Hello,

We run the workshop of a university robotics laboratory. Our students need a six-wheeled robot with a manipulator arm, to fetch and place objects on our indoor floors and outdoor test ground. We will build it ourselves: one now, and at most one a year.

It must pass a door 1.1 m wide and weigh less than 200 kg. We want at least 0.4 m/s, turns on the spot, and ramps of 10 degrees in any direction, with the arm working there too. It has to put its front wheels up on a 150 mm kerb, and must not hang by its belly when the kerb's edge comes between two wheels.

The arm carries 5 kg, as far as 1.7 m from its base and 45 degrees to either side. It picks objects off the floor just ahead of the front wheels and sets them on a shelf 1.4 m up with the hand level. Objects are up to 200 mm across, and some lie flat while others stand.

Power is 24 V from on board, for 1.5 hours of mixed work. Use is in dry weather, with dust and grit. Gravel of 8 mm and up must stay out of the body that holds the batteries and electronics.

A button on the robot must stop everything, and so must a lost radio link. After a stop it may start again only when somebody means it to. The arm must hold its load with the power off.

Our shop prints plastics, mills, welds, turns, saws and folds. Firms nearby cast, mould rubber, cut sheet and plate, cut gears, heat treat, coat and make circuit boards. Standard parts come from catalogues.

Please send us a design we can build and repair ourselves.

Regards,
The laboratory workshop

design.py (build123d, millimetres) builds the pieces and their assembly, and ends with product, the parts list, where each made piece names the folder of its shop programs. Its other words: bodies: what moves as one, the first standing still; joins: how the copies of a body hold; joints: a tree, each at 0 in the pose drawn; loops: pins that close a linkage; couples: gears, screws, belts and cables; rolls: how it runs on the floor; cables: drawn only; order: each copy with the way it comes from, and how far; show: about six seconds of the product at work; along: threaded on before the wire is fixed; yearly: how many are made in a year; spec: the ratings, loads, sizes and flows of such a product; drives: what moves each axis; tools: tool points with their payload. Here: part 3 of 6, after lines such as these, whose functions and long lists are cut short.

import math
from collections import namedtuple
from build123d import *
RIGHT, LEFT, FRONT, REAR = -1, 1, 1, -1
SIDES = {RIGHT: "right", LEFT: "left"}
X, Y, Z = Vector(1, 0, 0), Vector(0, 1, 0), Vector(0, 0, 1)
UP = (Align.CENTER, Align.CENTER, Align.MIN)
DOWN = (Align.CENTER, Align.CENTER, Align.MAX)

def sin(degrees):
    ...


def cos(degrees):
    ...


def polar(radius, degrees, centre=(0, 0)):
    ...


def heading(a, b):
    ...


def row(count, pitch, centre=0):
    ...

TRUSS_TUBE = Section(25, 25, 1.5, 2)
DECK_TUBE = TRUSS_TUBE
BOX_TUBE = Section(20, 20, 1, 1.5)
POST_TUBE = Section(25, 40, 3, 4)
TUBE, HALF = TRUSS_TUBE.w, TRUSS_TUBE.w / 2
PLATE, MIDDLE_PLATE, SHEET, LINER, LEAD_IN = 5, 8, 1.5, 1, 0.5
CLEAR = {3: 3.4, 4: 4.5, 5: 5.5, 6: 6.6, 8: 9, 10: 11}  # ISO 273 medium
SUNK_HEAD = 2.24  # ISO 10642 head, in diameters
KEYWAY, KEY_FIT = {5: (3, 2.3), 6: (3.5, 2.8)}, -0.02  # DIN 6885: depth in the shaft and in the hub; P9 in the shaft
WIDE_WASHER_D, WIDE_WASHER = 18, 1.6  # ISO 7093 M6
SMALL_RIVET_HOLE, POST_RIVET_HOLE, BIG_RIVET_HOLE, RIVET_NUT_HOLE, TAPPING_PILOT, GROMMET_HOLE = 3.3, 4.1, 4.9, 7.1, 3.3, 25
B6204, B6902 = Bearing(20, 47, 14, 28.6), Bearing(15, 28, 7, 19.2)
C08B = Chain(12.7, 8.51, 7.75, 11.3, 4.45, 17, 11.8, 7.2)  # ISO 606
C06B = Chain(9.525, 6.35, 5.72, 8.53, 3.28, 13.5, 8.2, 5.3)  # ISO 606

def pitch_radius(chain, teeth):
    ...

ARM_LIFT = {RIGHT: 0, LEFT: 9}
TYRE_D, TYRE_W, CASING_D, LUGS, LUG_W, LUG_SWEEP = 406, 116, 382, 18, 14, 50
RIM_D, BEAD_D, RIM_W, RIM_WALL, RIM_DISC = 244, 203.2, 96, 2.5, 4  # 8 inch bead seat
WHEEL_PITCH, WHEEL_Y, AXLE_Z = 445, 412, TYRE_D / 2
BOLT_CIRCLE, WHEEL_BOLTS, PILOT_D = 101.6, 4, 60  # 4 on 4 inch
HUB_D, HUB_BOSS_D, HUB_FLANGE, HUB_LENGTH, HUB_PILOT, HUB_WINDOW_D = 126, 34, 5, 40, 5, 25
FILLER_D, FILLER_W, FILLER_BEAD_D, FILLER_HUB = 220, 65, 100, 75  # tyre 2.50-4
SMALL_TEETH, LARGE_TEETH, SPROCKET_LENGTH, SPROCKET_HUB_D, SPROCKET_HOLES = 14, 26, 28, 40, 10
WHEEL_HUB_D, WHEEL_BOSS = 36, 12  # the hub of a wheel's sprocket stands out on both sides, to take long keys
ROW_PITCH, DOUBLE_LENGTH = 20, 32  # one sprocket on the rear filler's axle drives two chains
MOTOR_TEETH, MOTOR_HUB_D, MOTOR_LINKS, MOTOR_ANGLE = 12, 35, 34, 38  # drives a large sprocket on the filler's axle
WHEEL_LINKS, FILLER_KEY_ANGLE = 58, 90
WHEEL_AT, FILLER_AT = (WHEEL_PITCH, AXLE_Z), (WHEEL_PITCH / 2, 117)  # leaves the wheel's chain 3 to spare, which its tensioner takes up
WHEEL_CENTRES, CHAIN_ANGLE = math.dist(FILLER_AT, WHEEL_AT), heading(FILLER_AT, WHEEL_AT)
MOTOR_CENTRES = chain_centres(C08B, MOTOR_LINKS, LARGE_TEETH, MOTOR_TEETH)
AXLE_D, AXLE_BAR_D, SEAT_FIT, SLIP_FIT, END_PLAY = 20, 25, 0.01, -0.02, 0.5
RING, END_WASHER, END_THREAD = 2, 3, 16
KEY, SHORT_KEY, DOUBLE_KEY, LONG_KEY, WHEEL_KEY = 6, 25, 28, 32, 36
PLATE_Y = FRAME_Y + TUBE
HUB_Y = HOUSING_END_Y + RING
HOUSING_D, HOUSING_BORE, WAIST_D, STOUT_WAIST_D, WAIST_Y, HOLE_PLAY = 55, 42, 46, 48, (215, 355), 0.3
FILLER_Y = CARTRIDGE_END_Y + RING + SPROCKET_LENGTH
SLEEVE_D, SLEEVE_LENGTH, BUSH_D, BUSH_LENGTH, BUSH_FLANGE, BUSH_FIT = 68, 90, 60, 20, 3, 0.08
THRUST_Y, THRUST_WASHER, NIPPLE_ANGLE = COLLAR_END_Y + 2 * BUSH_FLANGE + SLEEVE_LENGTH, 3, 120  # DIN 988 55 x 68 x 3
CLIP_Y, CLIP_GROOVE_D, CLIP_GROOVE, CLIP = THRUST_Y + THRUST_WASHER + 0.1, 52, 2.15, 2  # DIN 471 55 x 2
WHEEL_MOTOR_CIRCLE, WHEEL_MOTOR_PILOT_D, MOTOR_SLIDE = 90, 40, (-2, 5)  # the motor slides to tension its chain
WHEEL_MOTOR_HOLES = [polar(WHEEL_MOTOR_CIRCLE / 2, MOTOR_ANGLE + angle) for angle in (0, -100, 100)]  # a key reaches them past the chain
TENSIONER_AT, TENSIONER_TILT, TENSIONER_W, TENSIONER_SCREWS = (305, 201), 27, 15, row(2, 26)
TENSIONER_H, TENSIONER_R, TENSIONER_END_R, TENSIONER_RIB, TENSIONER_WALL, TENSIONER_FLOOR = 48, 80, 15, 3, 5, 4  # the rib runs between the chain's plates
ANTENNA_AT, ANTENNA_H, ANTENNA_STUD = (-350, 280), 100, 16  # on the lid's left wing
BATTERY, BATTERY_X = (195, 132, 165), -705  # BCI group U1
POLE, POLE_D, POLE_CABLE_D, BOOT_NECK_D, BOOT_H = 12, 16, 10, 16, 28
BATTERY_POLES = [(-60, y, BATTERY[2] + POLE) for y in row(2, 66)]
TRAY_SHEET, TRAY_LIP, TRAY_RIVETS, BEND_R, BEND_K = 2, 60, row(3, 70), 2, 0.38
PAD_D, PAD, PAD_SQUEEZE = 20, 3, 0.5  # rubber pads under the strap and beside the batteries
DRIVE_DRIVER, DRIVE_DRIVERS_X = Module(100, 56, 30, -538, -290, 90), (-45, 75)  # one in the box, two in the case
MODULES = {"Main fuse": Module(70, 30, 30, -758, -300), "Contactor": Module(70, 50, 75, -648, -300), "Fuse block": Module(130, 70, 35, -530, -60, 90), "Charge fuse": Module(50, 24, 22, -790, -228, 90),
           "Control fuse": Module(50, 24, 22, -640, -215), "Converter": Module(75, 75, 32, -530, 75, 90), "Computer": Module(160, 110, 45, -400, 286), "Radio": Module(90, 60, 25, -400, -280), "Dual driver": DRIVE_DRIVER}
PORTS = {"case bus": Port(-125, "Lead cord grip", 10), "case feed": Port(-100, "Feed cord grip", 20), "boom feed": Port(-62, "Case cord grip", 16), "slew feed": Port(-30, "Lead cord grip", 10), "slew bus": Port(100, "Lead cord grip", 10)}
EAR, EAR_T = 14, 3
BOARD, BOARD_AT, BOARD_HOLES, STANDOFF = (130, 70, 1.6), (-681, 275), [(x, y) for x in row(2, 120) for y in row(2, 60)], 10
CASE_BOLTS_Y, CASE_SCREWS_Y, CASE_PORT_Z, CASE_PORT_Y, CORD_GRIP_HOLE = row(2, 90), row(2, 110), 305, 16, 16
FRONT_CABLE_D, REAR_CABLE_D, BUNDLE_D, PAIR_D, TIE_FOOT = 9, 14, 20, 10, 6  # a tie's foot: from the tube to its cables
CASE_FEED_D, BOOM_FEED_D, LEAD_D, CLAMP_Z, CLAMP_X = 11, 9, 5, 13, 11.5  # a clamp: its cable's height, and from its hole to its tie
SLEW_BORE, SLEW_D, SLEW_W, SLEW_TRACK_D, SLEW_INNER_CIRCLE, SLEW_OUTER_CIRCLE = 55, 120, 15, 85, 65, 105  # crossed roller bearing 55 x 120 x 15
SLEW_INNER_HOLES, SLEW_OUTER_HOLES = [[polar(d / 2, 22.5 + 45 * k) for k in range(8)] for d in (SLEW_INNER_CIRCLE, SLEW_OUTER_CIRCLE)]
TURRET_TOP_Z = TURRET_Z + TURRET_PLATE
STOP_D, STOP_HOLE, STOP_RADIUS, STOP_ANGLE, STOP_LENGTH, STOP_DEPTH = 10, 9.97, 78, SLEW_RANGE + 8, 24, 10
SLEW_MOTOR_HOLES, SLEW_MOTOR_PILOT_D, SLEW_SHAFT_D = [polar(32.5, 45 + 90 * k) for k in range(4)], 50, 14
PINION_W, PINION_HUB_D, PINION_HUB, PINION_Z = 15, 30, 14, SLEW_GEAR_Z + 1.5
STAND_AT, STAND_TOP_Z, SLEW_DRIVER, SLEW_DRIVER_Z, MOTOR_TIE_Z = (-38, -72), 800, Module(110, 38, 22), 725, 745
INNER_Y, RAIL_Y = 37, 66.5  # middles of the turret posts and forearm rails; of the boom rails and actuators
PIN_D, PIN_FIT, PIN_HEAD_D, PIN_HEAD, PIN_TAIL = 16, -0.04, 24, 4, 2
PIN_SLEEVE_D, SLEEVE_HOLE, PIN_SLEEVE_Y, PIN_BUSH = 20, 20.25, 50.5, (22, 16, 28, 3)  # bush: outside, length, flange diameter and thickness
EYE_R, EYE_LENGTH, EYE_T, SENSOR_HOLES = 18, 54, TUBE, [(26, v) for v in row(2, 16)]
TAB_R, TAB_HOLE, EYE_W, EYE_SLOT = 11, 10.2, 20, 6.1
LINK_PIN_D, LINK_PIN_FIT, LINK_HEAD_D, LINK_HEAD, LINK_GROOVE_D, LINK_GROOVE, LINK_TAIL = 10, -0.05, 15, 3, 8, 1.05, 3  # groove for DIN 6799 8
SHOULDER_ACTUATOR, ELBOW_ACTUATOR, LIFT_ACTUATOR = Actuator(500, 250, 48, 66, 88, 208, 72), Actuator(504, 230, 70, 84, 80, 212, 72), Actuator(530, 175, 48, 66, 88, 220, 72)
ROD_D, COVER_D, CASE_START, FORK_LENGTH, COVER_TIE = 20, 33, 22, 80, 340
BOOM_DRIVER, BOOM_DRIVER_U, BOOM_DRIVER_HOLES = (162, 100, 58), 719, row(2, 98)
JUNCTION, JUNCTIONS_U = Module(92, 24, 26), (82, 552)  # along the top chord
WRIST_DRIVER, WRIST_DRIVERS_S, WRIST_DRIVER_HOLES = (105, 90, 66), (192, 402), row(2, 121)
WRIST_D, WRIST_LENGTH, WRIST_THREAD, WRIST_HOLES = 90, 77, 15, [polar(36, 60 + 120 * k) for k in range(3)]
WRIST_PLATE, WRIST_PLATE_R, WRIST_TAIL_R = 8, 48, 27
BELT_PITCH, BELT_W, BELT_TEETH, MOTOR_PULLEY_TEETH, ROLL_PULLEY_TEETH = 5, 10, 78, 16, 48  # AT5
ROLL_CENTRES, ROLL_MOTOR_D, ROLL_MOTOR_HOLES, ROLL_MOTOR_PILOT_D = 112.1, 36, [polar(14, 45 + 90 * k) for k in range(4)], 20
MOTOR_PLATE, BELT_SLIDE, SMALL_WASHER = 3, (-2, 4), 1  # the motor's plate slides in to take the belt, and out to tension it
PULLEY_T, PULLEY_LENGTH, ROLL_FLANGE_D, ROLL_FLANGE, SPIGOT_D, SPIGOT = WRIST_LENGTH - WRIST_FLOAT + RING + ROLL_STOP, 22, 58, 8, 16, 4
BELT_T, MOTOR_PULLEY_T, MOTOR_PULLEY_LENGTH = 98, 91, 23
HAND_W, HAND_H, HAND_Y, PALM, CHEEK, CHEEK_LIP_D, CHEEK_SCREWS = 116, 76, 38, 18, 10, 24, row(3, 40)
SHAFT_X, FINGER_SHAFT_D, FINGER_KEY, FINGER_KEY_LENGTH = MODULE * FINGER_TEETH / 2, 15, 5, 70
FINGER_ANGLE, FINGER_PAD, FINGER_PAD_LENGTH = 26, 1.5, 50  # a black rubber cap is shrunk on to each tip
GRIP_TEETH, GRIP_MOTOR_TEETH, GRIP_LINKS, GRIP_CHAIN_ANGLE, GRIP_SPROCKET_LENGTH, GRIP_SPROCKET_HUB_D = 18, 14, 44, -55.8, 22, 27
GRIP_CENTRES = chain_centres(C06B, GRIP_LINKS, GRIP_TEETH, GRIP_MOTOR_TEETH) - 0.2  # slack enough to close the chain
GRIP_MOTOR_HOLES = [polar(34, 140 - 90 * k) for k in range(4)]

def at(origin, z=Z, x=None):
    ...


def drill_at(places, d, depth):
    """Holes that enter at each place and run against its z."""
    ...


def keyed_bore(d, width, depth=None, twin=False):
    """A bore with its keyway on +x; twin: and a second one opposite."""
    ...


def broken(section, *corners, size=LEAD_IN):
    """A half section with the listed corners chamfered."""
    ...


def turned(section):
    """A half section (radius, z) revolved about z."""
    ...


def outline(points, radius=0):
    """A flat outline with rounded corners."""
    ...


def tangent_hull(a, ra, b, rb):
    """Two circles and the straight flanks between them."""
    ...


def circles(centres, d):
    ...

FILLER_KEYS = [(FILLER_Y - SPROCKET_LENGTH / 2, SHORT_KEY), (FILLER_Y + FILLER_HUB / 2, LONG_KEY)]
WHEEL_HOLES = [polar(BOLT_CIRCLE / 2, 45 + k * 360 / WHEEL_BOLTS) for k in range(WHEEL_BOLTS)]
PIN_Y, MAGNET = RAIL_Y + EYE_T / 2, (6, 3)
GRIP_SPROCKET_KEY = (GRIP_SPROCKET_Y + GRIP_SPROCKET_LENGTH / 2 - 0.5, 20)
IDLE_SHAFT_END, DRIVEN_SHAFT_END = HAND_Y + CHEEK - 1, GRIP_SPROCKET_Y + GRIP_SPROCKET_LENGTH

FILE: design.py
# ================================================================ Bought: wheels, chains and belt
def make_tyre():
    bead, half, side, crown, top = BEAD_D / 2, RIM_W / 2, TYRE_W / 2, CASING_D / 2, TYRE_D / 2
    shoulder = polar(crown, 9)
    band = [(top, 14), (top - 5, 36), (top - 15, side - 3), (crown - 33, side - 1), (crown - 33, side - 7), (crown - 12, 36), (crown - 4, 18)]
    envelope = turned(band + [(r, -z) for r, z in band[::-1]])  # what the lugs are cut from
    inside = [(RIM_D / 2, half), (bead, half), (bead, half - 12), (RIM_D / 2, half - 9), (150, side - 9), (crown - 19, 36), (crown - 9, 14)]
    with BuildPart() as tyre:
        with BuildSketch(Plane.XZ):
            with BuildLine():
                Polyline(*inside, *[(r, -z) for r, z in inside[::-1]])
                for hand in (-1, 1):
                    ThreePointArc((RIM_D / 2, hand * half), (146, hand * side), (shoulder[0], hand * shoulder[1]))
                ThreePointArc(shoulder, (crown, 0), (shoulder[0], -shoulder[1]))
            make_face()
        revolve(axis=Axis.Z)
        with BuildPart(mode=Mode.PRIVATE) as lugs:
            for hand in (-1, 1):
                bar = [(LUG_SWEEP / 2, -5), (-LUG_SWEEP / 4, side * 0.55), (-LUG_SWEEP / 2, side + 2)]
                shape = outline([(t - LUG_W / 2, hand * z) for t, z in bar] + [(t + LUG_W / 2, hand * z) for t, z in bar[::-1]])
                with BuildSketch(*[Plane.YZ.rotated((0, 0, (k + hand / 4) * 360 / LUGS)).offset(crown - 40) for k in range(LUGS)]):
                    add(shape)
                extrude(amount=60)
            add(envelope, mode=Mode.INTERSECT)
        add(lugs.part)
    return tyre.part


DISC_Z = HUB_Y + HUB_LENGTH - WHEEL_Y


def make_rim():
    bead, half, t = BEAD_D / 2, RIM_W / 2, RIM_WALL
    under = [(RIM_D / 2, half + 5), (RIM_D / 2, half + t), (RIM_D / 2 - 3, half), (bead, half), (bead, half - 14), (bead - 8, half - 19), (bead - 9, half - 27), (bead - 17, half - 33)]
    over = [(RIM_D / 2 - 3, half + 5), (RIM_D / 2 - 5, half + t), (bead + 1, half + t), (bead - t, half - 1), (bead - t, half - 12.5), (bead - 10.5, half - 17.5), (bead - 11.5, half - 25.5), (bead - 19.5, half - 32)]
    with BuildPart() as rim:
        add(turned(under + [(r, -z) for r, z in under[::-1]] + [(r, -z) for r, z in over] + over[::-1]))
        with BuildSketch(Plane.XY.offset(DISC_Z)):
            Circle(bead - 18)
            Circle(PILOT_D / 2, mode=Mode.SUBTRACT)
            add(circles(WHEEL_HOLES, CLEAR[10]), mode=Mode.SUBTRACT)
        extrude(amount=RIM_DISC)
        with BuildSketch(Plane.XY.offset(DISC_Z + RIM_DISC)):  # pressed panels between the bolts
            Circle(bead - 29)
            Circle(PILOT_D / 2 + 8, mode=Mode.SUBTRACT)
            Rectangle(BEAD_D, 30, rotation=45, mode=Mode.SUBTRACT)
            Rectangle(BEAD_D, 30, rotation=-45, mode=Mode.SUBTRACT)
        extrude(amount=-2, mode=Mode.SUBTRACT)
        with Locations(at((bead - 17, 0, half - 32), Vector(-0.5, 0, 1))):
            Cylinder(4, 32, align=UP)  # valve
    return rim.part


def make_filler_tyre():
    middle, tall = (FILLER_D + FILLER_BEAD_D) / 4, (FILLER_D - FILLER_BEAD_D) / 4
    with BuildPart() as tyre:
        with BuildSketch(Plane.XZ):
            with Locations((middle + 5.5, 0)):
                RectangleRounded(2 * tall - 11, FILLER_W, 22)
            with Locations((FILLER_BEAD_D / 2 + 12, 0)):
                Rectangle(24, 48)
            with Locations((middle + 3, 0)):
                RectangleRounded(2 * tall - 20, FILLER_W - 22, 17, mode=Mode.SUBTRACT)
            with Locations(*[(FILLER_D / 2 - z * z / 110, z) for z in row(6, 9)]):
                Rectangle(8, 2.5, mode=Mode.SUBTRACT)  # tread grooves
        revolve(axis=Axis.Z)
    return tyre.part


def make_filler_rim():
    bead, hub = FILLER_BEAD_D / 2, FILLER_HUB / 2
    half = [(18, hub), (18, 2), (bead - 2.5, 2), (bead - 2.5, 26.5), (bead + 11, 26.5), (bead + 11, 24), (bead, 24)]
    with BuildPart() as rim:
        add(turned([(0, hub), *half, *[(r, -z) for r, z in half[::-1]], (0, -hub)]))
        with BuildSketch():
            with PolarLocations(36, 4, 45):
                RegularPolygon(7.5, 6)  # the bolts of its two halves
        extrude(amount=8, both=True)
        with BuildSketch():
            add(keyed_bore(AXLE_D, KEY))
        extrude(amount=hub, both=True, mode=Mode.SUBTRACT)
    return rim.part


def sprocket(chain, teeth, bore, key, hub_d, length, screw=0, holes=0, boss=0, rows=(0,), twin=False):
    """Teeth from z = 0, the hub above and its boss below; a tooth gap and the keyway lie on +x, the set screw or a twin keyway opposite."""
    pitch = pitch_radius(chain, teeth)
    tip, seat = pitch + 0.3 * chain.roller, 0.52 * chain.roller
    with BuildPart() as part:
        with BuildSketch(*[Plane.XY.offset(z) for z in rows]):
            Circle(tip)
            with PolarLocations(pitch, teeth):
                Circle(seat, mode=Mode.SUBTRACT)
                Polygon(polar(seat, 120), polar(seat, -120), polar(chain.roller, -30, polar(seat, -120)), polar(chain.roller, 30, polar(seat, 120)), align=None, mode=Mode.SUBTRACT)
            if holes:
                with PolarLocations(0.7 * pitch, holes):
                    Circle(4, mode=Mode.SUBTRACT)
        extrude(amount=chain.tooth)
        with Locations((0, 0, -boss)):
            Cylinder(hub_d / 2, boss + length, align=UP)
        with BuildSketch(Plane.XY.offset(-boss)):
            add(keyed_bore(bore, key, twin=twin))
        extrude(amount=boss + length, mode=Mode.SUBTRACT)
        if screw:
            add(drill_at([at((-hub_d / 2, 0, length * 0.65), -X)], screw, hub_d / 2), mode=Mode.SUBTRACT)
    return part.part


def make_large_sprocket():
    return sprocket(C08B, LARGE_TEETH, AXLE_D, KEY, WHEEL_HUB_D, SPROCKET_LENGTH, holes=SPROCKET_HOLES, boss=WHEEL_BOSS, twin=True)


def make_double_sprocket():
    return sprocket(C08B, SMALL_TEETH, AXLE_D, KEY, WHEEL_HUB_D, DOUBLE_LENGTH, rows=(0, ROW_PITCH))


def make_filler_sprocket():
    return sprocket(C08B, LARGE_TEETH, AXLE_D, KEY, SPROCKET_HUB_D, SPROCKET_LENGTH, holes=SPROCKET_HOLES)


def make_small_sprocket():
    return sprocket(C08B, SMALL_TEETH, AXLE_D, KEY, SPROCKET_HUB_D, SPROCKET_LENGTH)


def make_motor_sprocket():
    return sprocket(C08B, MOTOR_TEETH, AXLE_D, KEY, MOTOR_HUB_D, SPROCKET_LENGTH, screw=6)


def make_grip_sprocket():
    return sprocket(C06B, GRIP_TEETH, FINGER_SHAFT_D, FINGER_KEY, GRIP_SPROCKET_HUB_D, GRIP_SPROCKET_LENGTH, screw=5)


def make_grip_motor_sprocket():
    return sprocket(C06B, GRIP_MOTOR_TEETH, FINGER_SHAFT_D, FINGER_KEY, GRIP_SPROCKET_HUB_D, GRIP_SPROCKET_LENGTH, screw=5)


# phase: where the first sprocket has a gap, from the line to the second. shoe: the centre of the arc that presses on the upper run
Loop = namedtuple("Loop", "chain links first second centres phase shoe", defaults=(None,))
SHOE_CENTRE = Vector(*polar(TENSIONER_R - TENSIONER_H / 2, 90 + TENSIONER_TILT, TENSIONER_AT)) - Vector(*FILLER_AT)
WHEEL_LOOP = Loop(C08B, WHEEL_LINKS, SMALL_TEETH, LARGE_TEETH, WHEEL_CENTRES, FILLER_KEY_ANGLE - CHAIN_ANGLE, tuple(SHOE_CENTRE.rotate(Axis.Z, -CHAIN_ANGLE))[:2])
MOTOR_LOOP = Loop(C08B, MOTOR_LINKS, LARGE_TEETH, MOTOR_TEETH, MOTOR_CENTRES, FILLER_KEY_ANGLE - MOTOR_ANGLE)
GRIP_LOOP = Loop(C06B, GRIP_LINKS, GRIP_TEETH, GRIP_MOTOR_TEETH, GRIP_CENTRES, 90 - FINGER_ANGLE - GRIP_CHAIN_ANGLE)

def chain_pins(loop):
    """The pins, clockwise round a sprocket at the origin and one on +x, and the angle at which the second has a gap."""
    chain = loop.chain
    shoe = [(loop.shoe, -TENSIONER_R - chain.roller / 2)] if loop.shoe else []  # its radius counts negative, as it lies outside the loop
    rounds = [((0, 0), pitch_radius(chain, loop.first)), *shoe, ((loop.centres, 0), pitch_radius(chain, loop.second))]
    pairs = list(zip(rounds, rounds[1:] + rounds[:1]))
    ways = [heading(a, b) - math.degrees(math.asin((ra - rb) / math.dist(a, b))) for (a, ra), (b, rb) in pairs]
    runs = [(polar(ra, way + 90, a), polar(rb, way + 90, b)) for ((a, ra), (b, rb)), way in zip(pairs, ways)]
    steps = [2 * math.degrees(math.asin(chain.pitch / 2 / r)) for _, r in rounds]
    wraps = [(ways[k - 1] - ways[k]) % math.copysign(360, step) / step for k, step in enumerate(steps)]
    pitch = sum(math.dist(*run) for run in runs) / (loop.links - sum(wraps))
    pins, s = [], (ways[-1] + 90 - loop.phase) / steps[0] % 1  # s: pitches from the start of a wrap or run to its next pin
    for k, ((centre, r), run) in enumerate(zip(rounds, runs)):
        gap = ways[k - 1] + 90 - s * steps[k]
        pins += [polar(r, gap - n * steps[k], centre) for n in range(math.ceil(wraps[k] - s))]
        s, length = (s - wraps[k]) % 1, math.dist(*run) / pitch
        pins += [polar((s + n) * pitch, ways[k], run[0]) for n in range(math.ceil(length - s))]
        s = (s - length) % 1
    return pins, gap


def roller_chain(loop):
    chain, pins = loop.chain, chain_pins(loop)[0]
    links = [Location(((a[0] + b[0]) / 2, (a[1] + b[1]) / 2), heading(a, b)) for a, b in zip(pins, pins[1:] + pins[:1])]
    with BuildPart() as part:
        for start, end, tall, plates in ((chain.inner, chain.over, 0.95, links[::2]), (chain.over, chain.pin_length - 2, 0.85, links[1::2])):
            for side in SIDES:
                with BuildSketch(Plane.XY.offset(side * start / 2)):
                    with Locations(*plates):
                        SlotCenterToCenter(chain.pitch, tall * chain.height)
                extrude(amount=side * (end - start) / 2)
        with Locations(*pins):
            Cylinder(chain.roller / 2 - 0.1, chain.inner)
            Cylinder(chain.pin / 2, chain.pin_length)
    return part.part


def make_wheel_chain():
    return roller_chain(WHEEL_LOOP)


def make_motor_chain():
    return roller_chain(MOTOR_LOOP)


def make_grip_chain():
    return roller_chain(GRIP_LOOP)


def pulley_radius(teeth):
    return teeth * BELT_PITCH / 2 / math.pi - 0.61


def pulley(teeth, bore, start, length, flanged):
    """start: the station of its z = 0."""
    r, low = pulley_radius(teeth), BELT_T - start - BELT_W / 2 - 1
    with BuildPart() as part:
        with BuildSketch(Plane.XY.offset(low)):
            Circle(r)
            with PolarLocations(r, teeth):
                Rectangle(2.6, 2.4, mode=Mode.SUBTRACT)
        extrude(amount=BELT_W + 2)
        if flanged:
            with Locations((0, 0, low - 1), (0, 0, low + BELT_W + 2)):
                Cylinder(r + 3, 1, align=UP)
        Cylinder(min(r - 3, 20), length, align=UP)
        with BuildSketch():
            add(bore)
        extrude(amount=length, mode=Mode.SUBTRACT)
    return part.part


def make_roll_pulley():
    """It has no flanges, so that the belt slips on from the side."""
    return pulley(ROLL_PULLEY_TEETH, keyed_bore(AXLE_D, KEY), PULLEY_T, PULLEY_LENGTH, flanged=False)


MOTOR_PULLEY_SCREW_Z = MOTOR_PULLEY_LENGTH - 4.5


def make_motor_pulley():
    with BuildPart() as part:
        add(pulley(MOTOR_PULLEY_TEETH, circles([(0, 0)], 8), MOTOR_PULLEY_T, MOTOR_PULLEY_LENGTH, flanged=True))
        add(drill_at([at((10, 0, MOTOR_PULLEY_SCREW_Z), X)], 4, 10), mode=Mode.SUBTRACT)
    return part.part


def make_roll_belt():
    a, b = pulley_radius(ROLL_PULLEY_TEETH), pulley_radius(MOTOR_PULLEY_TEETH)
    with BuildPart() as belt:
        with BuildSketch():
            add(tangent_hull((0, 0), a + 1, (-ROLL_CENTRES, 0), b + 1))
            add(tangent_hull((0, 0), a, (-ROLL_CENTRES, 0), b), mode=Mode.SUBTRACT)
        extrude(amount=BELT_W / 2, both=True)
    return belt.part


# ================================================================ Bought: motors and actuators
def keyed_shaft(d, start, end, key, key_at):
    with BuildPart() as shaft:
        with Locations((0, 0, start)):
            Cylinder(d / 2, end - start, align=UP)
        chamfer(shaft.edges().group_by(Axis.Z)[-1], LEAD_IN)
        with BuildSketch(Plane.YZ.offset(d / 2 - KEYWAY[key][0])):
            with Locations((0, key_at[0])):
                SlotOverall(key_at[1], key, rotation=90)
        extrude(amount=key)
    return shaft.part


def stepped(steps):
    """Coaxial cylinders from z = 0; steps: (diameter, end)."""
    section, z = [(0, 0)], 0
    for d, end in steps:
        section += [(d / 2, z), (d / 2, end - 1.5), (d / 2 - 1.5, end)]
        z = end
    return turned(section + [(0, z)])


WORM_AT, WORM_END, WHEEL_CAN_D = (30, -33), 40, 63  # the wheel motor's axis, from its output shaft
REAR_CAN, FRONT_CAN, WHEEL_BRAKE, WHEEL_ENCODER = 118, 74, 30, 8


def wheel_motor(hand, can):
    """The face that it is screwed by lies on z = 0, the shaft points to +z and the motor to -x."""
    lugs, flange = [(x, hand * y) for x, y in WHEEL_MOTOR_HOLES], 2 * WORM_END - 6
    with BuildPart() as motor:
        with Locations(Rot(180, 0, 0)):
            add(stepped([(80, 44), (70, 50)]))
        with BuildSketch():
            add([tangent_hull((0, 0), 24, lug, 7) for lug in lugs])
        extrude(amount=-12)
        Cylinder(WHEEL_MOTOR_PILOT_D / 2, 3, align=UP)
        with Locations(at((flange - WORM_END, hand * WORM_AT[0], WORM_AT[1]), -X)):
            add(stepped([(32, flange), (WHEEL_CAN_D, flange + can), (56, flange + can + WHEEL_BRAKE), (44, flange + can + WHEEL_BRAKE + WHEEL_ENCODER)]))
        Cylinder(AXLE_D / 2 + 0.05, 60, mode=Mode.SUBTRACT)
        add(drill_at([Pos(x, y, 0) for x, y in lugs], 6, 12), mode=Mode.SUBTRACT)
    return motor.part


def make_right_hand_motor():
    return wheel_motor(1, REAR_CAN)


def make_left_hand_motor():
    return wheel_motor(-1, REAR_CAN)


def make_right_front_motor():
    return wheel_motor(1, FRONT_CAN)


def make_left_front_motor():
    return wheel_motor(-1, FRONT_CAN)


def wheel_motor_shaft():
    return keyed_shaft(AXLE_D, -29.9, FILLER_Y - PLATE_Y, KEY, (FILLER_KEYS[0][0] - PLATE_Y, SHORT_KEY))


def make_right_hand_motor_shaft():
    return wheel_motor_shaft()


def make_left_hand_motor_shaft():
    return wheel_motor_shaft()


def make_right_front_motor_shaft():
    return wheel_motor_shaft()


def make_left_front_motor_shaft():
    return wheel_motor_shaft()


SLEW_MOTOR = [(80, 150), (84, 354), (66, 402)]  # gearhead, motor, brake


def make_slew_motor():
    with BuildPart() as motor:
        add(stepped(SLEW_MOTOR))
        Cylinder(SLEW_MOTOR_PILOT_D / 2, 3, align=DOWN)
        Cylinder(SLEW_SHAFT_D / 2 + 0.05, 60, mode=Mode.SUBTRACT)
        add(drill_at([at((x, y, 0), -Z) for x, y in SLEW_MOTOR_HOLES], 6, 12), mode=Mode.SUBTRACT)
    return motor.part


def make_slew_encoder():
    return stepped([(52, 19)])


def make_slew_motor_shaft():
    reach = TURRET_TOP_Z - PINION_Z
    return keyed_shaft(SLEW_SHAFT_D, -29.9, reach, 5, (reach - 14, 20))


ROLL_MOTOR = [(ROLL_MOTOR_D, end) for end in (50, 70, 126)]  # gearhead, its input stage, motor


def make_roll_motor():
    with BuildPart() as motor:
        add(stepped(ROLL_MOTOR))
        Cylinder(ROLL_MOTOR_PILOT_D / 2, 2, align=DOWN)
        Cylinder(4.05, 30, mode=Mode.SUBTRACT)
        add(drill_at([at((x, y, 0), -Z) for x, y in ROLL_MOTOR_HOLES], 3, 6), mode=Mode.SUBTRACT)
    return motor.part


def make_roll_encoder():
    with BuildPart() as encoder:
        add(stepped([(37, 14), (22, 36)]))
        with Locations((4, 0, 36)):
            Box(52, 36, 20, align=UP)
        fillet(encoder.edges().filter_by(Axis.Z).filter_by(lambda edge: edge.length > 19.9 and edge.center().Z > 40), 8)
    return encoder.part


def make_roll_motor_shaft():
    reach = MOTOR_PULLEY_T + MOTOR_PULLEY_LENGTH - WRIST_LENGTH - WRIST_PLATE
    with BuildPart() as shaft:
        with Locations((0, 0, -14.9)):
            Cylinder(4, reach + 14.9, align=UP)
        with Locations((3, 0, reach)):
            Box(2, 8, 15, align=(Align.MIN, Align.CENTER, Align.MAX), mode=Mode.SUBTRACT)
    return shaft.part


GRIP_WORM_X, GRIP_MOTOR_START, GRIP_MOTOR = 38, 52, [(77, 12), (76, 130), (77, 142), (52, 196)]  # end shield, can, end shield, brake
GRIP_LUGS = [polar(46, 58 + 90 * k) for k in range(3)]


def make_grip_motor():
    """A worm box about z, with its motor toward -y."""
    with BuildPart() as motor:
        Cylinder(44, 2 * HAND_Y - 12)
        Cylinder(40, 2 * HAND_Y)
        with Locations(*GRIP_LUGS):  # for the screws of its cover
            Cylinder(7, 2 * HAND_Y - 22)
            Cylinder(4, 2 * HAND_Y - 15)
        with Locations((GRIP_WORM_X, -9, 0)):
            Cylinder(21, 2 * GRIP_MOTOR_START - 18, rotation=(90, 0, 0))
        with Locations(at((GRIP_WORM_X, -GRIP_MOTOR_START, 0), -Y)):
            add(stepped(GRIP_MOTOR))
        Cylinder(15.05, 2 * HAND_Y, mode=Mode.SUBTRACT)
        add(drill_at([at(Z * side * HAND_Y, Z * side) for side in SIDES], 44, 1.5), mode=Mode.SUBTRACT)  # its seals
        add(drill_at([at((x, y, side * HAND_Y), Z * side) for x, y in GRIP_MOTOR_HOLES for side in SIDES], 5, 12), mode=Mode.SUBTRACT)
    return motor.part


def make_grip_encoder():
    with BuildPart() as encoder:
        with BuildSketch():
            RectangleRounded(44, 34, 10)
        extrude(amount=18)
        fillet(encoder.edges().group_by(Axis.Z)[-1], 3)
    return encoder.part


def make_grip_motor_shaft():
    with BuildPart() as shaft:
        add(keyed_shaft(FINGER_SHAFT_D, 0, DRIVEN_SHAFT_END, FINGER_KEY, GRIP_SPROCKET_KEY))
        Cylinder(15, 2 * HAND_Y - 1)
        add(drill_at([at(-Z * HAND_Y, -Z)], 20, 30), mode=Mode.SUBTRACT)  # the open end of its hollow shaft
    return shaft.part


def slotted_eye(z, toward):
    """What is cut from an actuator's end for its pin and its tab."""
    with BuildPart() as cut:
        with Locations((0, 0, z)):
            Cylinder(TAB_HOLE / 2, 2 * EYE_W, rotation=(90, 0, 0))
            with Locations((0, 0, toward * 1.5)):
                Box(2 * EYE_W, EYE_SLOT, 40)
    return cut.part


def actuator_case(a, motor_turn=0, fin=False):
    """The rear pin lies along y at the origin, the rod points to +z, and the motor lies at -x before it is turned."""
    cover_end = a.closed - (FORK_LENGTH + 4 if motor_turn else 16)
    with BuildPart() as drive:
        with BuildSketch(Plane.XY.offset(CASE_START)):
            with Locations((-a.offset / 2 - (a.can_d - a.case_w) / 4, 0)):
                RectangleRounded(a.offset + (a.can_d + COVER_D) / 2 + 14, a.case_w, a.case_w / 2 - 8)
        extrude(amount=a.case_end - CASE_START)
        fillet(drive.edges().group_by(Axis.Z)[0] + drive.edges().group_by(Axis.Z)[-1], 9)
        with BuildSketch(Plane.XY.offset(a.case_end - 10)):
            with Locations((-a.offset, 0)):
                RectangleRounded(a.can_d, a.case_w - 6, a.case_w / 2 - 9)
        extrude(amount=a.can_end - a.case_end + 10)
        fillet(drive.edges().group_by(Axis.Z)[-1], 6)
        add(drill_at([Pos(-a.offset + x, y, a.can_end) for x in row(2, a.can_d - 36) for y in row(2, 34)], 8, 10), mode=Mode.SUBTRACT)  # the cover's screws
        back, flank = -a.offset - a.can_d / 2, a.case_w / 2
        add(drill_at([at((back + 16, side * flank, z), Y * side) for z in (a.case_end + 22, a.can_end - 22) for side in SIDES], 9, 16), mode=Mode.SUBTRACT)  # screws that join its halves
        with Locations((-a.offset / 2, 0, a.case_end - 24)):
            Cylinder(13, a.case_w + 2, rotation=(90, 0, 0))  # caps over the worm wheel's bearings
        with Locations((back, 0, a.case_end)):
            Box(1.6, 1, a.can_end - a.case_end, align=UP, mode=Mode.SUBTRACT)  # the seam between the halves
        if fin:
            with BuildSketch(Plane.XZ):
                with Locations((back + 16, a.case_end - 6)):
                    RectangleRounded(56, 64, 24)
            extrude(amount=11, both=True)
    with BuildPart() as case:
        add(drive.part, rotation=(0, 0, motor_turn))
        Cylinder(13, EYE_W, rotation=(90, 0, 0))
        Box(26, EYE_W, CASE_START + 10, align=UP)
        with Locations((0, 0, CASE_START + 10)):
            Cylinder(COVER_D / 2, cover_end - CASE_START - 10, align=UP)
        with Locations((0, 0, cover_end)):
            Cylinder(COVER_D / 2 + 1, 14, align=DOWN)  # cap with the wiper
            Cylinder(ROD_D / 2 + 0.1, cover_end - a.case_end + 0.1, align=DOWN, mode=Mode.SUBTRACT)
        add(slotted_eye(0, 1), mode=Mode.SUBTRACT)
    return case.part


def actuator_rod(a):
    with BuildPart() as rod:
        with Locations((0, 0, a.case_end)):
            Cylinder(ROD_D / 2, a.closed + 11 - a.case_end, align=UP)
        chamfer(rod.edges().group_by(Axis.Z)[-1], 3)
        add(slotted_eye(a.closed, 1), mode=Mode.SUBTRACT)
    return rod.part


def make_shoulder_actuator():
    return actuator_case(SHOULDER_ACTUATOR)


def make_shoulder_rod():
    return actuator_rod(SHOULDER_ACTUATOR)


def make_elbow_actuator():
    return actuator_case(ELBOW_ACTUATOR, fin=True)


def make_elbow_rod():
    return actuator_rod(ELBOW_ACTUATOR)


def make_lift_actuator():
    return actuator_case(LIFT_ACTUATOR, 90)


def make_lift_rod():
    with BuildPart() as rod:
        with Locations((0, 0, LIFT_ACTUATOR.case_end)):
            Cylinder(ROD_D / 2, LIFT_ACTUATOR.closed - FORK_LENGTH - LIFT_ACTUATOR.case_end, align=UP)
    return rod.part


def make_lift_fork():
    with BuildPart() as fork:
        with BuildSketch(Plane.XZ):
            add(outline([(-11, -FORK_LENGTH), (11, -FORK_LENGTH), (16, -60), (16, 15), (-16, 15), (-16, -60)], 4))
            Circle(TAB_HOLE / 2, mode=Mode.SUBTRACT)
        extrude(amount=EYE_W / 2, both=True)
        Box(2 * EYE_W, EYE_SLOT, 2 * (FORK_LENGTH - 12), mode=Mode.SUBTRACT)
    return fork.part


# ================================================================ Bought: electrics
def make_battery():
    with BuildPart() as battery:
        Box(*BATTERY, align=UP)
        chamfer(battery.edges().group_by(Axis.Z)[0], BEND_R + 0.5)
        with Locations(*BATTERY_POLES):
            Cylinder(POLE_D / 2, POLE, align=DOWN)
    return battery.part


def make_pole_boot():
    grip, skirt, neck, bore = POLE_D / 2 - 0.2, POLE_D / 2 + 3, BOOT_NECK_D / 2, POLE_CABLE_D / 2
    return turned([(grip, 0), (skirt, 0), (skirt, POLE + 2), (neck, POLE + 6), (neck, BOOT_H - 1), (neck - 1, BOOT_H), (bore, BOOT_H), (bore, POLE), (grip, POLE)])


def make_antenna():
    return turned([(0, -ANTENNA_STUD), (5, -ANTENNA_STUD), (5, 0), (11, 0), (11, 6), (6, 14), (4, ANTENNA_H - 2), (2, ANTENNA_H), (0, ANTENNA_H)])


def make_battery_pad():
    return turned([(0, 0), (0, -PAD), (PAD_D / 2, -PAD), (PAD_D / 2, 0)])


def module_case(module):
    """A housed unit with an ear at each end and a terminal strip on top."""
    with BuildPart() as case:
        with BuildSketch():
            RectangleRounded(module.length + 2 * EAR, min(module.width, 24), 4)
            add(circles([(x, 0) for x in row(2, module.length + EAR)], CLEAR[4]), mode=Mode.SUBTRACT)
        extrude(amount=EAR_T)
        Box(module.length, module.width, module.height - 6, align=UP)
        chamfer(case.edges().group_by(Axis.Z)[-1], 2)
        Box(module.length * 0.7, 12, module.height, align=UP)
        add(drill_at([Pos(x, 0, module.height) for x in row(6, module.length * 0.11)], 5, 3), mode=Mode.SUBTRACT)
    return case.part


def driver_box(size, ears, ear_size):
    """A housed motor driver with four ears and a sunk face; each side is a screwed lid with a plug and a socket."""
    with BuildPart() as box:
        with BuildSketch():
            with Locations(*[(x, 0) for x in sorted({x for x, _ in ears})]):
                RectangleRounded(*ear_size, 3)
            add(circles(ears, CLEAR[4]), mode=Mode.SUBTRACT)
        extrude(amount=EAR_T)
        Box(*size, align=UP)
        chamfer(box.edges().group_by(Axis.Z)[-1], 2)
        with Locations((0, 0, size[2])):
            Box(size[0] - 20, size[1] - 20, 2, mode=Mode.SUBTRACT)
        with Locations(*[(0, side * size[1] / 2, size[2] / 2) for side in SIDES]):
            Box(42, 14, 14)
        for side in SIDES:
            with BuildSketch(Plane.XZ.offset(side * (size[1] / 2 - 4))):  # the lid's seam
                with Locations((0, size[2])):
                    Rectangle(size[0] + 2, 2 * (size[2] - EAR_T - 1))
                    with Locations((0, -0.6)):
                        Rectangle(size[0] - 1.2, 2 * size[2], align=(Align.CENTER, Align.MAX), mode=Mode.SUBTRACT)
            extrude(amount=0.4, both=True, mode=Mode.SUBTRACT)
            with Locations(at((0, side * size[1] / 2, size[2] / 2), Y * side, X)):
                with GridLocations(size[0] - 14, size[2] - 16, 2, 2):
                    Cylinder(3, 2, align=UP)
                with Locations((0, -side * 15)):
                    Box(36, 6, 6, mode=Mode.SUBTRACT)
    return box.part


BOOM_DRIVER_EARS = [(u, side * RAIL_Y) for u in BOOM_DRIVER_HOLES for side in SIDES]
WRIST_DRIVER_EARS = [(s, side * INNER_Y) for s in WRIST_DRIVER_HOLES for side in SIDES]


BOOM_SOCKETS, SOCKET_H = [(u, y) for y in row(2, 42) for u in row(5, 30)], 8


def make_boom_driver():
    with BuildPart() as box:
        add(driver_box(BOOM_DRIVER, BOOM_DRIVER_EARS, (20, 2 * RAIL_Y + 16)))
        with Locations(*BOOM_SOCKETS):
            Cylinder(7, SOCKET_H, align=DOWN)
        with Locations((BOOM_DRIVER[0] / 2, 0, 16)):  # the ribbed plug on its front end
            Box(44, 56, 14, align=(Align.MIN, Align.CENTER, Align.CENTER))
            with Locations(*[(x, 0) for x in row(4, 10, 25)]):
                Box(5, 60, 18)
    return box.part


def make_wrist_driver():
    return driver_box(WRIST_DRIVER, WRIST_DRIVER_EARS, (18, WRIST_DRIVER[1] - 2))


def make_joint_encoder():
    with BuildPart() as encoder:
        with BuildSketch():
            with Locations((9, 0)):
                RectangleRounded(48, 30, 6)
            add(circles(SENSOR_HOLES, CLEAR[4]), mode=Mode.SUBTRACT)
        extrude(amount=4)
        Cylinder(14, 14, align=UP)
        Cylinder(PIN_D / 2 + 1, PIN_TAIL + 1, align=UP, mode=Mode.SUBTRACT)
    return encoder.part


def panel_switch(head):
    """The collar lies on z = 0; the contacts pass through the panel's 22 mm hole."""
    return turned([(0, -55), (10, -55), (10, -14), (11, -14), (11, 0), (15, 0), (15, 11), *head])


def make_stop_button():
    return panel_switch([(9, 11), (9, 20), (20, 20), (20, 33), (13, 39), (0, 39)])


def make_start_button():
    return panel_switch([(11, 11), (11, 13), (0, 13)])


def make_charge_socket():
    """With its cap on."""
    return panel_switch([(13, 11), (13, 19), (12, 20), (0, 20)])


def make_isolator():
    with BuildPart() as switch:
        add(panel_switch([(8, 11), (8, 20), (0, 20)]))
        with Locations((8, 0, 20)):
            Box(44, 8, 16, align=UP)
    return switch.part


def make_switch_nut():
    with BuildPart() as nut:
        with BuildSketch():
            RegularPolygon(16, 6)
            Circle(11, mode=Mode.SUBTRACT)
        extrude(amount=6)
    return nut.part


def grommet(hole, bore, sleeve):
    r, lip = hole / 2, hole / 2 + 2.5
    return turned([(bore / 2, -SHEET - 2), (lip - 1, -SHEET - 2), (lip, -SHEET), (r, -SHEET), (r, 0), (lip, 0), (lip - 1, 2), (bore / 2 + 1, sleeve), (bore / 2, sleeve)])


def make_grommet():
    return grommet(GROMMET_HOLE, BUNDLE_D, 2)


def make_floor_cord_grip():
    return grommet(GROMMET_HOLE, REAR_CABLE_D, 10)


def make_case_cord_grip():
    return grommet(CORD_GRIP_HOLE, FRONT_CABLE_D, 10)


def make_feed_cord_grip():
    return grommet(PORTS["case feed"].hole, CASE_FEED_D, 10)


def make_lead_cord_grip():
    return grommet(PORTS["slew feed"].hole, LEAD_D, 8)


def make_lid_plug():
    """A closed cup, by which a finger lifts the lid."""
    r, lip, bore, depth = GROMMET_HOLE / 2, GROMMET_HOLE / 2 + 2.5, BUNDLE_D / 2, 18
    return turned([(0, -depth - 1.5), (bore + 1.5, -depth - 1.5), (bore + 1.5, -SHEET - 2), (lip - 1, -SHEET - 2), (lip, -SHEET), (r, -SHEET), (r, 0), (lip, 0), (lip - 1, 2), (bore, 2), (bore, -depth), (0, -depth)])


def cable_clamp(d):
    """A saddle with its hole at the origin, and a tie drawn tight round a cable that runs along x."""
    with BuildPart() as clamp:
        with BuildSketch():
            with Locations((CLAMP_X / 2, 0)):
                RectangleRounded(CLAMP_X + 9.5, 12, 2)
            Circle(CLEAR[4] / 2, mode=Mode.SUBTRACT)
        extrude(amount=EAR_T)
        with Locations((CLAMP_X, 0, 0)):
            Box(7, 8, CLAMP_Z - d / 2 - 0.3, align=UP)
        with BuildSketch(Plane.YZ.offset(CLAMP_X)):
            with Locations((0, CLAMP_Z)):
                Circle(d / 2 + 1.2)
                Circle(d / 2, mode=Mode.SUBTRACT)
        extrude(amount=2.4, both=True)
    return clamp.part


def make_feed_clamp():
    return cable_clamp(BOOM_FEED_D)


def make_lead_clamp():
    return cable_clamp(LEAD_D)


BAND_EYE, BAND_ANGLE, BAND_AT = 42, 225, GRIP_MOTOR[2][1] + 10  # on the grip motor's brake, from its axis, its front and its foot


def make_motor_band():
    """A strap round the brake, with a stand-off eye for the motor's lead."""
    r = GRIP_MOTOR[-1][0] / 2
    with BuildPart() as band:
        with BuildSketch():
            Circle(r + 1.2)
            Rectangle(BAND_EYE, 4, align=(Align.MIN, Align.CENTER))
            add(circles([(BAND_EYE, 0)], LEAD_D + 2.4))
            Circle(r, mode=Mode.SUBTRACT)
            add(circles([(BAND_EYE, 0)], LEAD_D), mode=Mode.SUBTRACT)
        extrude(amount=2.4, both=True)
    return band.part


def wrap(bundle, reach):
    """A nylon tie drawn tight round an outline that it meets at reach on +x, where its head lies."""
    with BuildPart() as tie:
        with BuildSketch():
            add(bundle)
            offset(amount=1.2)
            with Locations((reach, 0)):
                Rectangle(5, 6, align=(Align.MIN, Align.CENTER))
            add(bundle, mode=Mode.SUBTRACT)
        extrude(amount=2.4, both=True)
    return tie.part


def truss_outline():
    with BuildSketch() as section:
        RectangleRounded(TUBE, TUBE, TRUSS_TUBE.r)
    return section.sketch


def make_chord_tie():
    """Round the chord and the feed that lies on its +y face."""
    corner = HALF - TRUSS_TUBE.r
    with BuildSketch() as bundle:
        add(truss_outline())
        for hand in (-1, 1):
            add(tangent_hull((0, HALF + BOOM_FEED_D / 2), BOOM_FEED_D / 2, (hand * corner, corner), TRUSS_TUBE.r))
    return wrap(bundle.sketch, HALF)


def make_forearm_tie():
    return wrap(truss_outline(), HALF)


def make_actuator_tie():
    return wrap(circles([(0, 0)], COVER_D), COVER_D / 2)


def make_motor_tie():
    return wrap(circles([(0, 0)], SLEW_MOTOR[1][0]), SLEW_MOTOR[1][0] / 2)


def cable_tie(d):
    """A tie drawn tight round cables that run along x, on its adhesive base."""
    with BuildPart() as tie:
        Box(19, 19, 1.5, align=UP)
        Box(8, 8, TIE_FOOT - 0.3, align=UP)
        with BuildSketch(Plane.YZ):
            with Locations((0, TIE_FOOT + d / 2)):
                Circle(d / 2 + 1.2)
                Circle(d / 2, mode=Mode.SUBTRACT)
        extrude(amount=2.4, both=True)
    return tie.part


def make_cable_tie():
    return cable_tie(BUNDLE_D)


def make_small_cable_tie():
    return cable_tie(PAIR_D)


# ================================================================ Bought: bearings and fasteners
def plain_ring(bore, outside, length):
    with BuildPart() as ring:
        Cylinder(outside / 2, length, align=UP)
        Cylinder(bore / 2, length, align=UP, mode=Mode.SUBTRACT)
    return ring.part


def inner_ring(bearing):
    bore, ring = bearing.bore / 2, bearing.ring / 2
    return turned(broken([(bore, 0), (ring, 0), (ring, bearing.width), (bore, bearing.width)], 0, 3))


def outer_ring(bearing):
    """With its balls and seals."""
    r, seal, out, w = bearing.ring / 2 + 0.05, bearing.outside / 2 - 0.2 * bearing.width, bearing.outside / 2, bearing.width
    return turned(broken([(r, 0.3), (seal, 0.3), (seal, 0), (out, 0), (out, w), (seal, w), (seal, w - 0.3), (r, w - 0.3)], 3, 4))


def slew_track(gap):
    r, v, middle = SLEW_TRACK_D / 2, 4.2 + gap, SLEW_W / 2
    return [(r - 0.25 + 2 * gap, 0), (r - 0.25 + 2 * gap, middle - v), (r + v, middle), (r - 0.25 + 2 * gap, middle + v), (r - 0.25 + 2 * gap, SLEW_W)]


SLEW_SINK = 5.4


def make_slew_outer_ring():
    with BuildPart() as ring:
        add(turned([*slew_track(0.05), (SLEW_D / 2, SLEW_W), (SLEW_D / 2, 0)]))
        with Locations(*[(x, y, SLEW_W) for x, y in SLEW_OUTER_HOLES]):
            CounterBoreHole(CLEAR[5] / 2, 4.75, SLEW_SINK)
    return ring.part


def make_slew_inner_ring():
    with BuildPart() as ring:
        add(turned([*slew_track(0), (SLEW_BORE / 2, SLEW_W), (SLEW_BORE / 2, 0)]))
        add(drill_at([Pos(x, y, SLEW_W) for x, y in SLEW_INNER_HOLES], 5, SLEW_W), mode=Mode.SUBTRACT)
    return ring.part


def make_joint_bush():
    outside, length, flange_d, flange = PIN_BUSH
    outside += 0.04  # r7
    return turned(broken([(PIN_D / 2, 0), (flange_d / 2, 0), (flange_d / 2, flange), (outside / 2, flange), (outside / 2, length), (PIN_D / 2, length)], 0, 4, 5, size=0.4))


SOCKET = {3: 2.5, 4: 3, 5: 4, 6: 5, 8: 6}
FLATS = {4: 7, 5: 8, 6: 10, 10: 16}


def screw(d, length, head, socket, top):
    """A shank down to -length, the head's half section, and a hexagon socket from its top."""
    with BuildPart() as part:
        add(turned([(0, -length), (d * 0.38, -length), (d / 2, d * 0.12 - length), *head, (0, top)]))
        with BuildSketch(Plane.XY.offset(top)):
            RegularPolygon(socket / 2, 6, major_radius=False)
        extrude(amount=-0.4 * d, mode=Mode.SUBTRACT)
    return part.part


def cap_screw(d, length):
    r = {3: 5.5, 4: 7, 5: 8.5, 6: 10, 8: 13}[d] / 2
    return screw(d, length, [(d / 2, 0), (r, 0), (r, 0.9 * d), (r - 0.08 * d, d)], SOCKET[d], d)


def button_screw(d, length):
    r, top = 0.95 * d, 0.55 * d
    return screw(d, length, [(d / 2, 0), (r, 0), (r, 0.15 * top), (0.9 * r, 0.4 * top), (0.42 * r, top)], SOCKET[d] * 0.77, top)


def sunk_screw(d, length):
    r = SUNK_HEAD * d / 2
    return screw(d, length, [(d / 2, d / 2 - r), (r, 0)], SOCKET[d] * 0.77, 0)


def set_screw(d, length):
    return screw(d, length, [(d / 2, 0)], d / 2, 0)


def make_tapping_screw():
    with BuildPart() as part:
        add(turned([(0, -9.5), (0.4, -9.5), (2.1, -6.1), (2.1, 0), (4, 0), (4, 2), (2.6, 3.5), (0, 3.5)]))
        with Locations((0, 0, 3.5)):
            Box(4, 0.9, 3.6, mode=Mode.SUBTRACT)
            Box(0.9, 4, 3.6, mode=Mode.SUBTRACT)
    return part.part


def hexagon(flats, height):
    with BuildPart() as part:
        with BuildSketch():
            RegularPolygon(flats / 2, 6, major_radius=False)
        extrude(amount=height)
    return part.part


def make_wheel_bolt():
    with BuildPart() as bolt:
        add(hexagon(FLATS[10], 6.4))
        Cylinder(5, 25, align=DOWN)
        chamfer(bolt.edges().group_by(Axis.Z)[0], 0.6)
    return bolt.part


def lock_nut(d):
    metal, tall = {4: (3.2, 5), 5: (4.7, 6.2), 6: (5.2, 7), 10: (8.4, 11.4)}[d]
    with BuildPart() as nut:
        add(hexagon(FLATS[d], metal))
        with Locations((0, 0, metal)):
            Cone(0.47 * FLATS[d], 0.4 * FLATS[d], tall - metal, align=UP)
        Cylinder(d / 2, tall, align=UP, mode=Mode.SUBTRACT)
    return nut.part


def make_standoff():
    with BuildPart() as part:
        add(hexagon(5.5, STANDOFF))
        Cylinder(1.5, STANDOFF, align=UP, mode=Mode.SUBTRACT)
    return part.part


def blind_rivet(d, grip):
    """As set, with its head on z = 0."""
    r = d / 2
    return turned([(0, -grip - 0.8 * d), (1.08 * r, -grip - 0.8 * d), (1.45 * r, -grip - 0.35 * d), (1.3 * r, -grip - 0.05), (r, -grip), (r, 0), (d, 0), (d, 0.14 * d), (0.65 * d, 0.32 * d), (0.3 * d, 0.4 * d), (0.3 * d, 0.1 * d), (0, 0.1 * d)])


def make_rivet_nut_m5():
    grip = BOX_TUBE.wall
    return turned([(2.5, -9), (3.5, -9), (3.5, -grip - 1.5), (4.5, -grip - 1), (4.5, -grip), (3.5, -grip), (3.5, 0), (5, 0), (5, 1), (2.5, 1)])


def parallel_key(width, length, round_ends=True):
    with BuildPart() as key:
        with BuildSketch():
            SlotOverall(length, width) if round_ends else Rectangle(length, width)
        extrude(amount=width)
    return key.part


def make_e_clip_8():
    with BuildPart() as clip:
        with BuildSketch():
            Circle(8)
            Circle(LINK_GROOVE_D / 2, mode=Mode.SUBTRACT)
            Polygon((0, 3.3), (-3, 3.3), (-8, 4.2), (-8, -4.2), (-3, -3.3), (0, -3.3), align=None, mode=Mode.SUBTRACT)
        extrude(amount=1)
    return clip.part


def make_pivot_circlip():
    r = CLIP_GROOVE_D / 2
    with BuildPart() as clip:
        with BuildSketch():
            with Locations((-1.2, 0)):
                Circle(r + 4.2)
            with Locations((r + 3, 0)):
                RectangleRounded(8.4, 15, 2)
            Circle(r, mode=Mode.SUBTRACT)
            with Locations((r + 3, 0)):
                Rectangle(12, 3, mode=Mode.SUBTRACT)
            add(circles([(r + 4, y) for y in row(2, 9)], 2.5), mode=Mode.SUBTRACT)
        extrude(amount=CLIP)
    return clip.part


def make_stop_pin():
    return turned(broken([(0, 0), (STOP_D / 2, 0), (STOP_D / 2, STOP_LENGTH), (0, STOP_LENGTH)], 1, 2))


NIPPLE_THREAD = 5.5


def make_grease_nipple():
    with BuildPart() as nipple:
        add(turned([(0, -NIPPLE_THREAD), (3, -NIPPLE_THREAD), (3, 3), (2.2, 5), (2.2, 6), (3.25, 7.5), (3.25, 8.5), (2, 10.5), (0, 10.5)]))
        add(hexagon(7, 3))
    return nipple.part


def make_magnet():
    return turned([(0, 0), (MAGNET[0] / 2, 0), (MAGNET[0] / 2, MAGNET[1]), (0, MAGNET[1])])


def make_bearing_6204_inner_ring():
    return inner_ring(B6204)


def make_bearing_6204_outer_ring():
    return outer_ring(B6204)


def make_bearing_6902_inner_ring():
    return inner_ring(B6902)


def make_bearing_6902_outer_ring():
    return outer_ring(B6902)


def make_bulkhead_rivet():
    return blind_rivet(3.2, SHEET + BOX_TUBE.wall)


def make_button_screw_m3x8():
    return button_screw(3, 8)


def make_button_screw_m4x10():
    return button_screw(4, 10)


def make_button_screw_m4x12():
    return button_screw(4, 12)


def make_button_screw_m4x16():
    return button_screw(4, 16)


def make_button_screw_m5x30():
    return button_screw(5, 30)


def make_cap_screw_m3x6():
    return cap_screw(3, 6)


def make_cap_screw_m5x12():
    return cap_screw(5, 12)


def make_cap_screw_m5x25():
    return cap_screw(5, 25)


def make_cap_screw_m5x30():
    return cap_screw(5, 30)


def make_cap_screw_m6x100():
    return cap_screw(6, 100)


def make_cap_screw_m6x16():
    return cap_screw(6, 16)


def make_cap_screw_m6x20():
    return cap_screw(6, 20)


def make_cap_screw_m6x35():
    return cap_screw(6, 35)


def make_cap_screw_m6x40():
    return cap_screw(6, 40)


def make_cap_screw_m6x80():
    return cap_screw(6, 80)


def make_cap_screw_m8x16():
    return cap_screw(8, 16)


def make_charge_fuse():
    return module_case(MODULES["Charge fuse"])


def make_computer():
    return module_case(MODULES["Computer"])


def make_contactor():
    return module_case(MODULES["Contactor"])


def make_control_fuse():
    return module_case(MODULES["Control fuse"])


def make_converter():
    return module_case(MODULES["Converter"])


def make_dual_driver():
    return module_case(DRIVE_DRIVER)


def make_end_washer():
    return plain_ring(CLEAR[8], 28, END_WASHER)


def make_fuse_block():
    return module_case(MODULES["Fuse block"])


def make_junction_box():
    return module_case(JUNCTION)


def make_key_5x20():
    return parallel_key(5, 20)


def make_key_5x70():
    return parallel_key(FINGER_KEY, FINGER_KEY_LENGTH, round_ends=False)


def make_key_6x25():
    return parallel_key(6, 25)


def make_key_6x28():
    return parallel_key(6, 28)


def make_key_6x36():
    return parallel_key(6, 36)


def make_key_6x32():
    return parallel_key(6, 32)


def make_liner_rivet():
    return blind_rivet(3.2, 2 * LINER)


def make_post_rivet():
    return blind_rivet(4, EAR_T + POST_TUBE.wall)


def make_lid_rivet():
    return blind_rivet(3.2, 2 * SHEET)


def make_lock_nut_m10():
    return lock_nut(10)

def make_lock_nut_m4():
    return lock_nut(4)


def make_lock_nut_m5():
    return lock_nut(5)


def make_lock_nut_m6():
    return lock_nut(6)


def make_main_fuse():
    return module_case(MODULES["Main fuse"])


def make_radio():
    return module_case(MODULES["Radio"])


def make_set_screw_m4x6():
    return set_screw(4, 6)


def make_set_screw_m5x6():
    return set_screw(5, 6)


def make_set_screw_m5x8():
    return set_screw(5, 8)


def make_set_screw_m6x8():
    return set_screw(6, 8)


def make_slew_driver():
    return module_case(SLEW_DRIVER)


def make_sunk_screw_m5x20():
    return sunk_screw(5, 20)


def make_sunk_screw_m6x20():
    return sunk_screw(6, 20)


def make_sunk_screw_m6x40():
    return sunk_screw(6, 40)


def make_support_ring_15():
    return plain_ring(FINGER_SHAFT_D + 0.1, 19, RING)


def make_support_ring_20():
    return plain_ring(AXLE_D + 0.1, 28, RING)


def make_thrust_washer():
    return plain_ring(HOUSING_D + 0.1, SLEEVE_D, THRUST_WASHER)


def make_tray_rivet():
    return blind_rivet(4.8, TRAY_SHEET + DECK_TUBE.wall)


def make_trim_rivet():
    return blind_rivet(3.2, 3 * SHEET)


def make_wall_rivet():
    return blind_rivet(4.8, SHEET + BOX_TUBE.wall)


def make_washer_m5():
    return plain_ring(5.3, 10, SMALL_WASHER)


def make_wide_washer():
    return plain_ring(6.4, WIDE_WASHER_D, WIDE_WASHER)


# ================================================================ Where each copy stands, and the order in which it goes in
# Each screw that has no lock nut goes in with medium thread locker. The frames are powder coated after welding, before bushes and bearings go in.
places, bodies, joins, order = {}, {"chassis": []}, [], []
joints, couples, loops, drives, wheels = [], [], [], [], []


def numbers(vector):
    return [round(v, 4) for v in vector]


def point(frame, p=(0, 0, 0)):
    return (frame * Pos(*p)).position


def direction(frame, v):
    return point(frame, v) - frame.position


def flip(place):
    return place * Rot(180, 0, 0)


class Bench:
    """Puts pieces together: places and ways are given in its frame, and the copies move with its body."""

    def __init__(self, body, frame=Location(), steps=order):
        self.body, self.frame, self.steps = body, frame, steps

    def aside(self, body=None, frame=Location()):
        """A bench for a group that is built first and fitted as one."""
        return Bench(body or self.body, self.frame * frame, [])

    def at(self, frame=Location(), body=None):
        return Bench(body or self.body, self.frame * frame, self.steps)

    def copy(self, name, spot, body=None):
        places.setdefault(name, []).append(self.frame * spot)
        copy = f"{name}-{len(places[name])}"
        bodies.setdefault(body or self.body, []).append(copy)
        return copy

    def step(self, copies, way, travel, then=()):
        if then:
            self.steps.append({"put": copies, "path": [numbers(direction(self.frame, move)) for move in (Vector(*way) * travel, *then)]})
        else:
            self.steps.append({"put": copies, "from": numbers(direction(self.frame, way)), "travel": travel})

    def put(self, name, spots, way=None, travel=60, body=None, then=(), **joined):
        """One copy, or a list of them; each comes from way, or else from its own +z. then: further moves on its way out."""
        single = isinstance(spots, Location)
        spots = [spots] if single else spots
        copies, by_way = [self.copy(name, spot, body) for spot in spots], {}
        for copy, spot in zip(copies, spots):
            by_way.setdefault(tuple(numbers(way or direction(spot, Z))), []).append(copy)
            joins.extend([copy, other, kind] for kind, others in joined.items() for other in others)
        for coming, group in by_way.items():
            self.step(group, coming, travel, then)
        return copies[0] if single else copies

    def unit(self, parts, way, travel=60):
        """The parts of one bought unit; parts: (name, place, body)."""
        copies = [self.copy(*part) for part in parts]
        self.step(copies, way, travel)
        return copies

    def wind(self, name, spot):
        # A chain is closed in place by its connecting link. The endless belt goes round the motor's pulley and, with the motor slid in, sideways on to the large one
        copy = self.copy(name, spot)
        self.steps.append({"put": [copy], "in_place": "wound"})
        return copy

    def tie(self, name, spot, around, body=None):
        copy = self.copy(name, spot, body)
        self.steps.append({"put": [copy], "in_place": "tied"})
        joins.append([copy, around, "tie"])

    def fit(self, group, name, way, travel, then=()):
        self.steps.append({"group": name, "steps": group.steps})
        self.step(["@" + name], way, travel, then)

    def bolt(self, screw, nut, spots, grip, then=()):
        self.put(screw, spots, travel=grip + 20, then=then)
        self.put(nut, [flip(spot * Pos(0, 0, -grip)) for spot in spots], travel=15, then=then)

    def washers(self, spots, travel=10, then=()):
        """Lays a wide washer on each spot, and gives the spots on top of them."""
        self.put("Wide washer", spots, travel=travel, then=then)
        return [spot * Pos(0, 0, WIDE_WASHER) for spot in spots]

    def bearing(self, name, spot, turning, way, shaft=None, housing=None):
        outer, inner = self.unit([(name + " outer ring", spot, None), (name + " inner ring", spot, turning)], way, 130)
        joins.extend([ring, seat, "press"] for ring, seat in ((inner, shaft), (outer, housing)) if seat)
        return inner

    def key(self, name, shaft_spot, d, width, z, shaft, then=()):
        self.put(name, shaft_spot * at((d / 2 - KEYWAY[width][0], 0, z), X, Z), travel=10, then=then, press=[shaft])

    def hinge(self, name, on, origin, axis, **more):
        joints.append({"name": name, "type": "hinge", "on": on, "moves": more.pop("moves", name), "at": numbers(point(self.frame, origin)), "axis": numbers(direction(self.frame, axis)), **more})


def upright(side, y, thickness):
    """A plate drawn in x and z, with its inner face at station y."""
    return at((0, side * y + (thickness if side == LEFT else 0), 0), -Y, X)


def on_axle(side, centre, y, turn=0, end=FRONT):
    """z points outward along an axle, and x at the angle turn; the rear mirrors the front."""
    return at((end * centre[0], side * y, centre[1]), Y * side, Vector(end * cos(turn), 0, sin(turn)))


def arm_frame(side):
    return Pos(0, 0, AXLE_Z) * Rot(0, -ARM_LIFT[side], 0) * Pos(0, 0, -AXLE_Z)
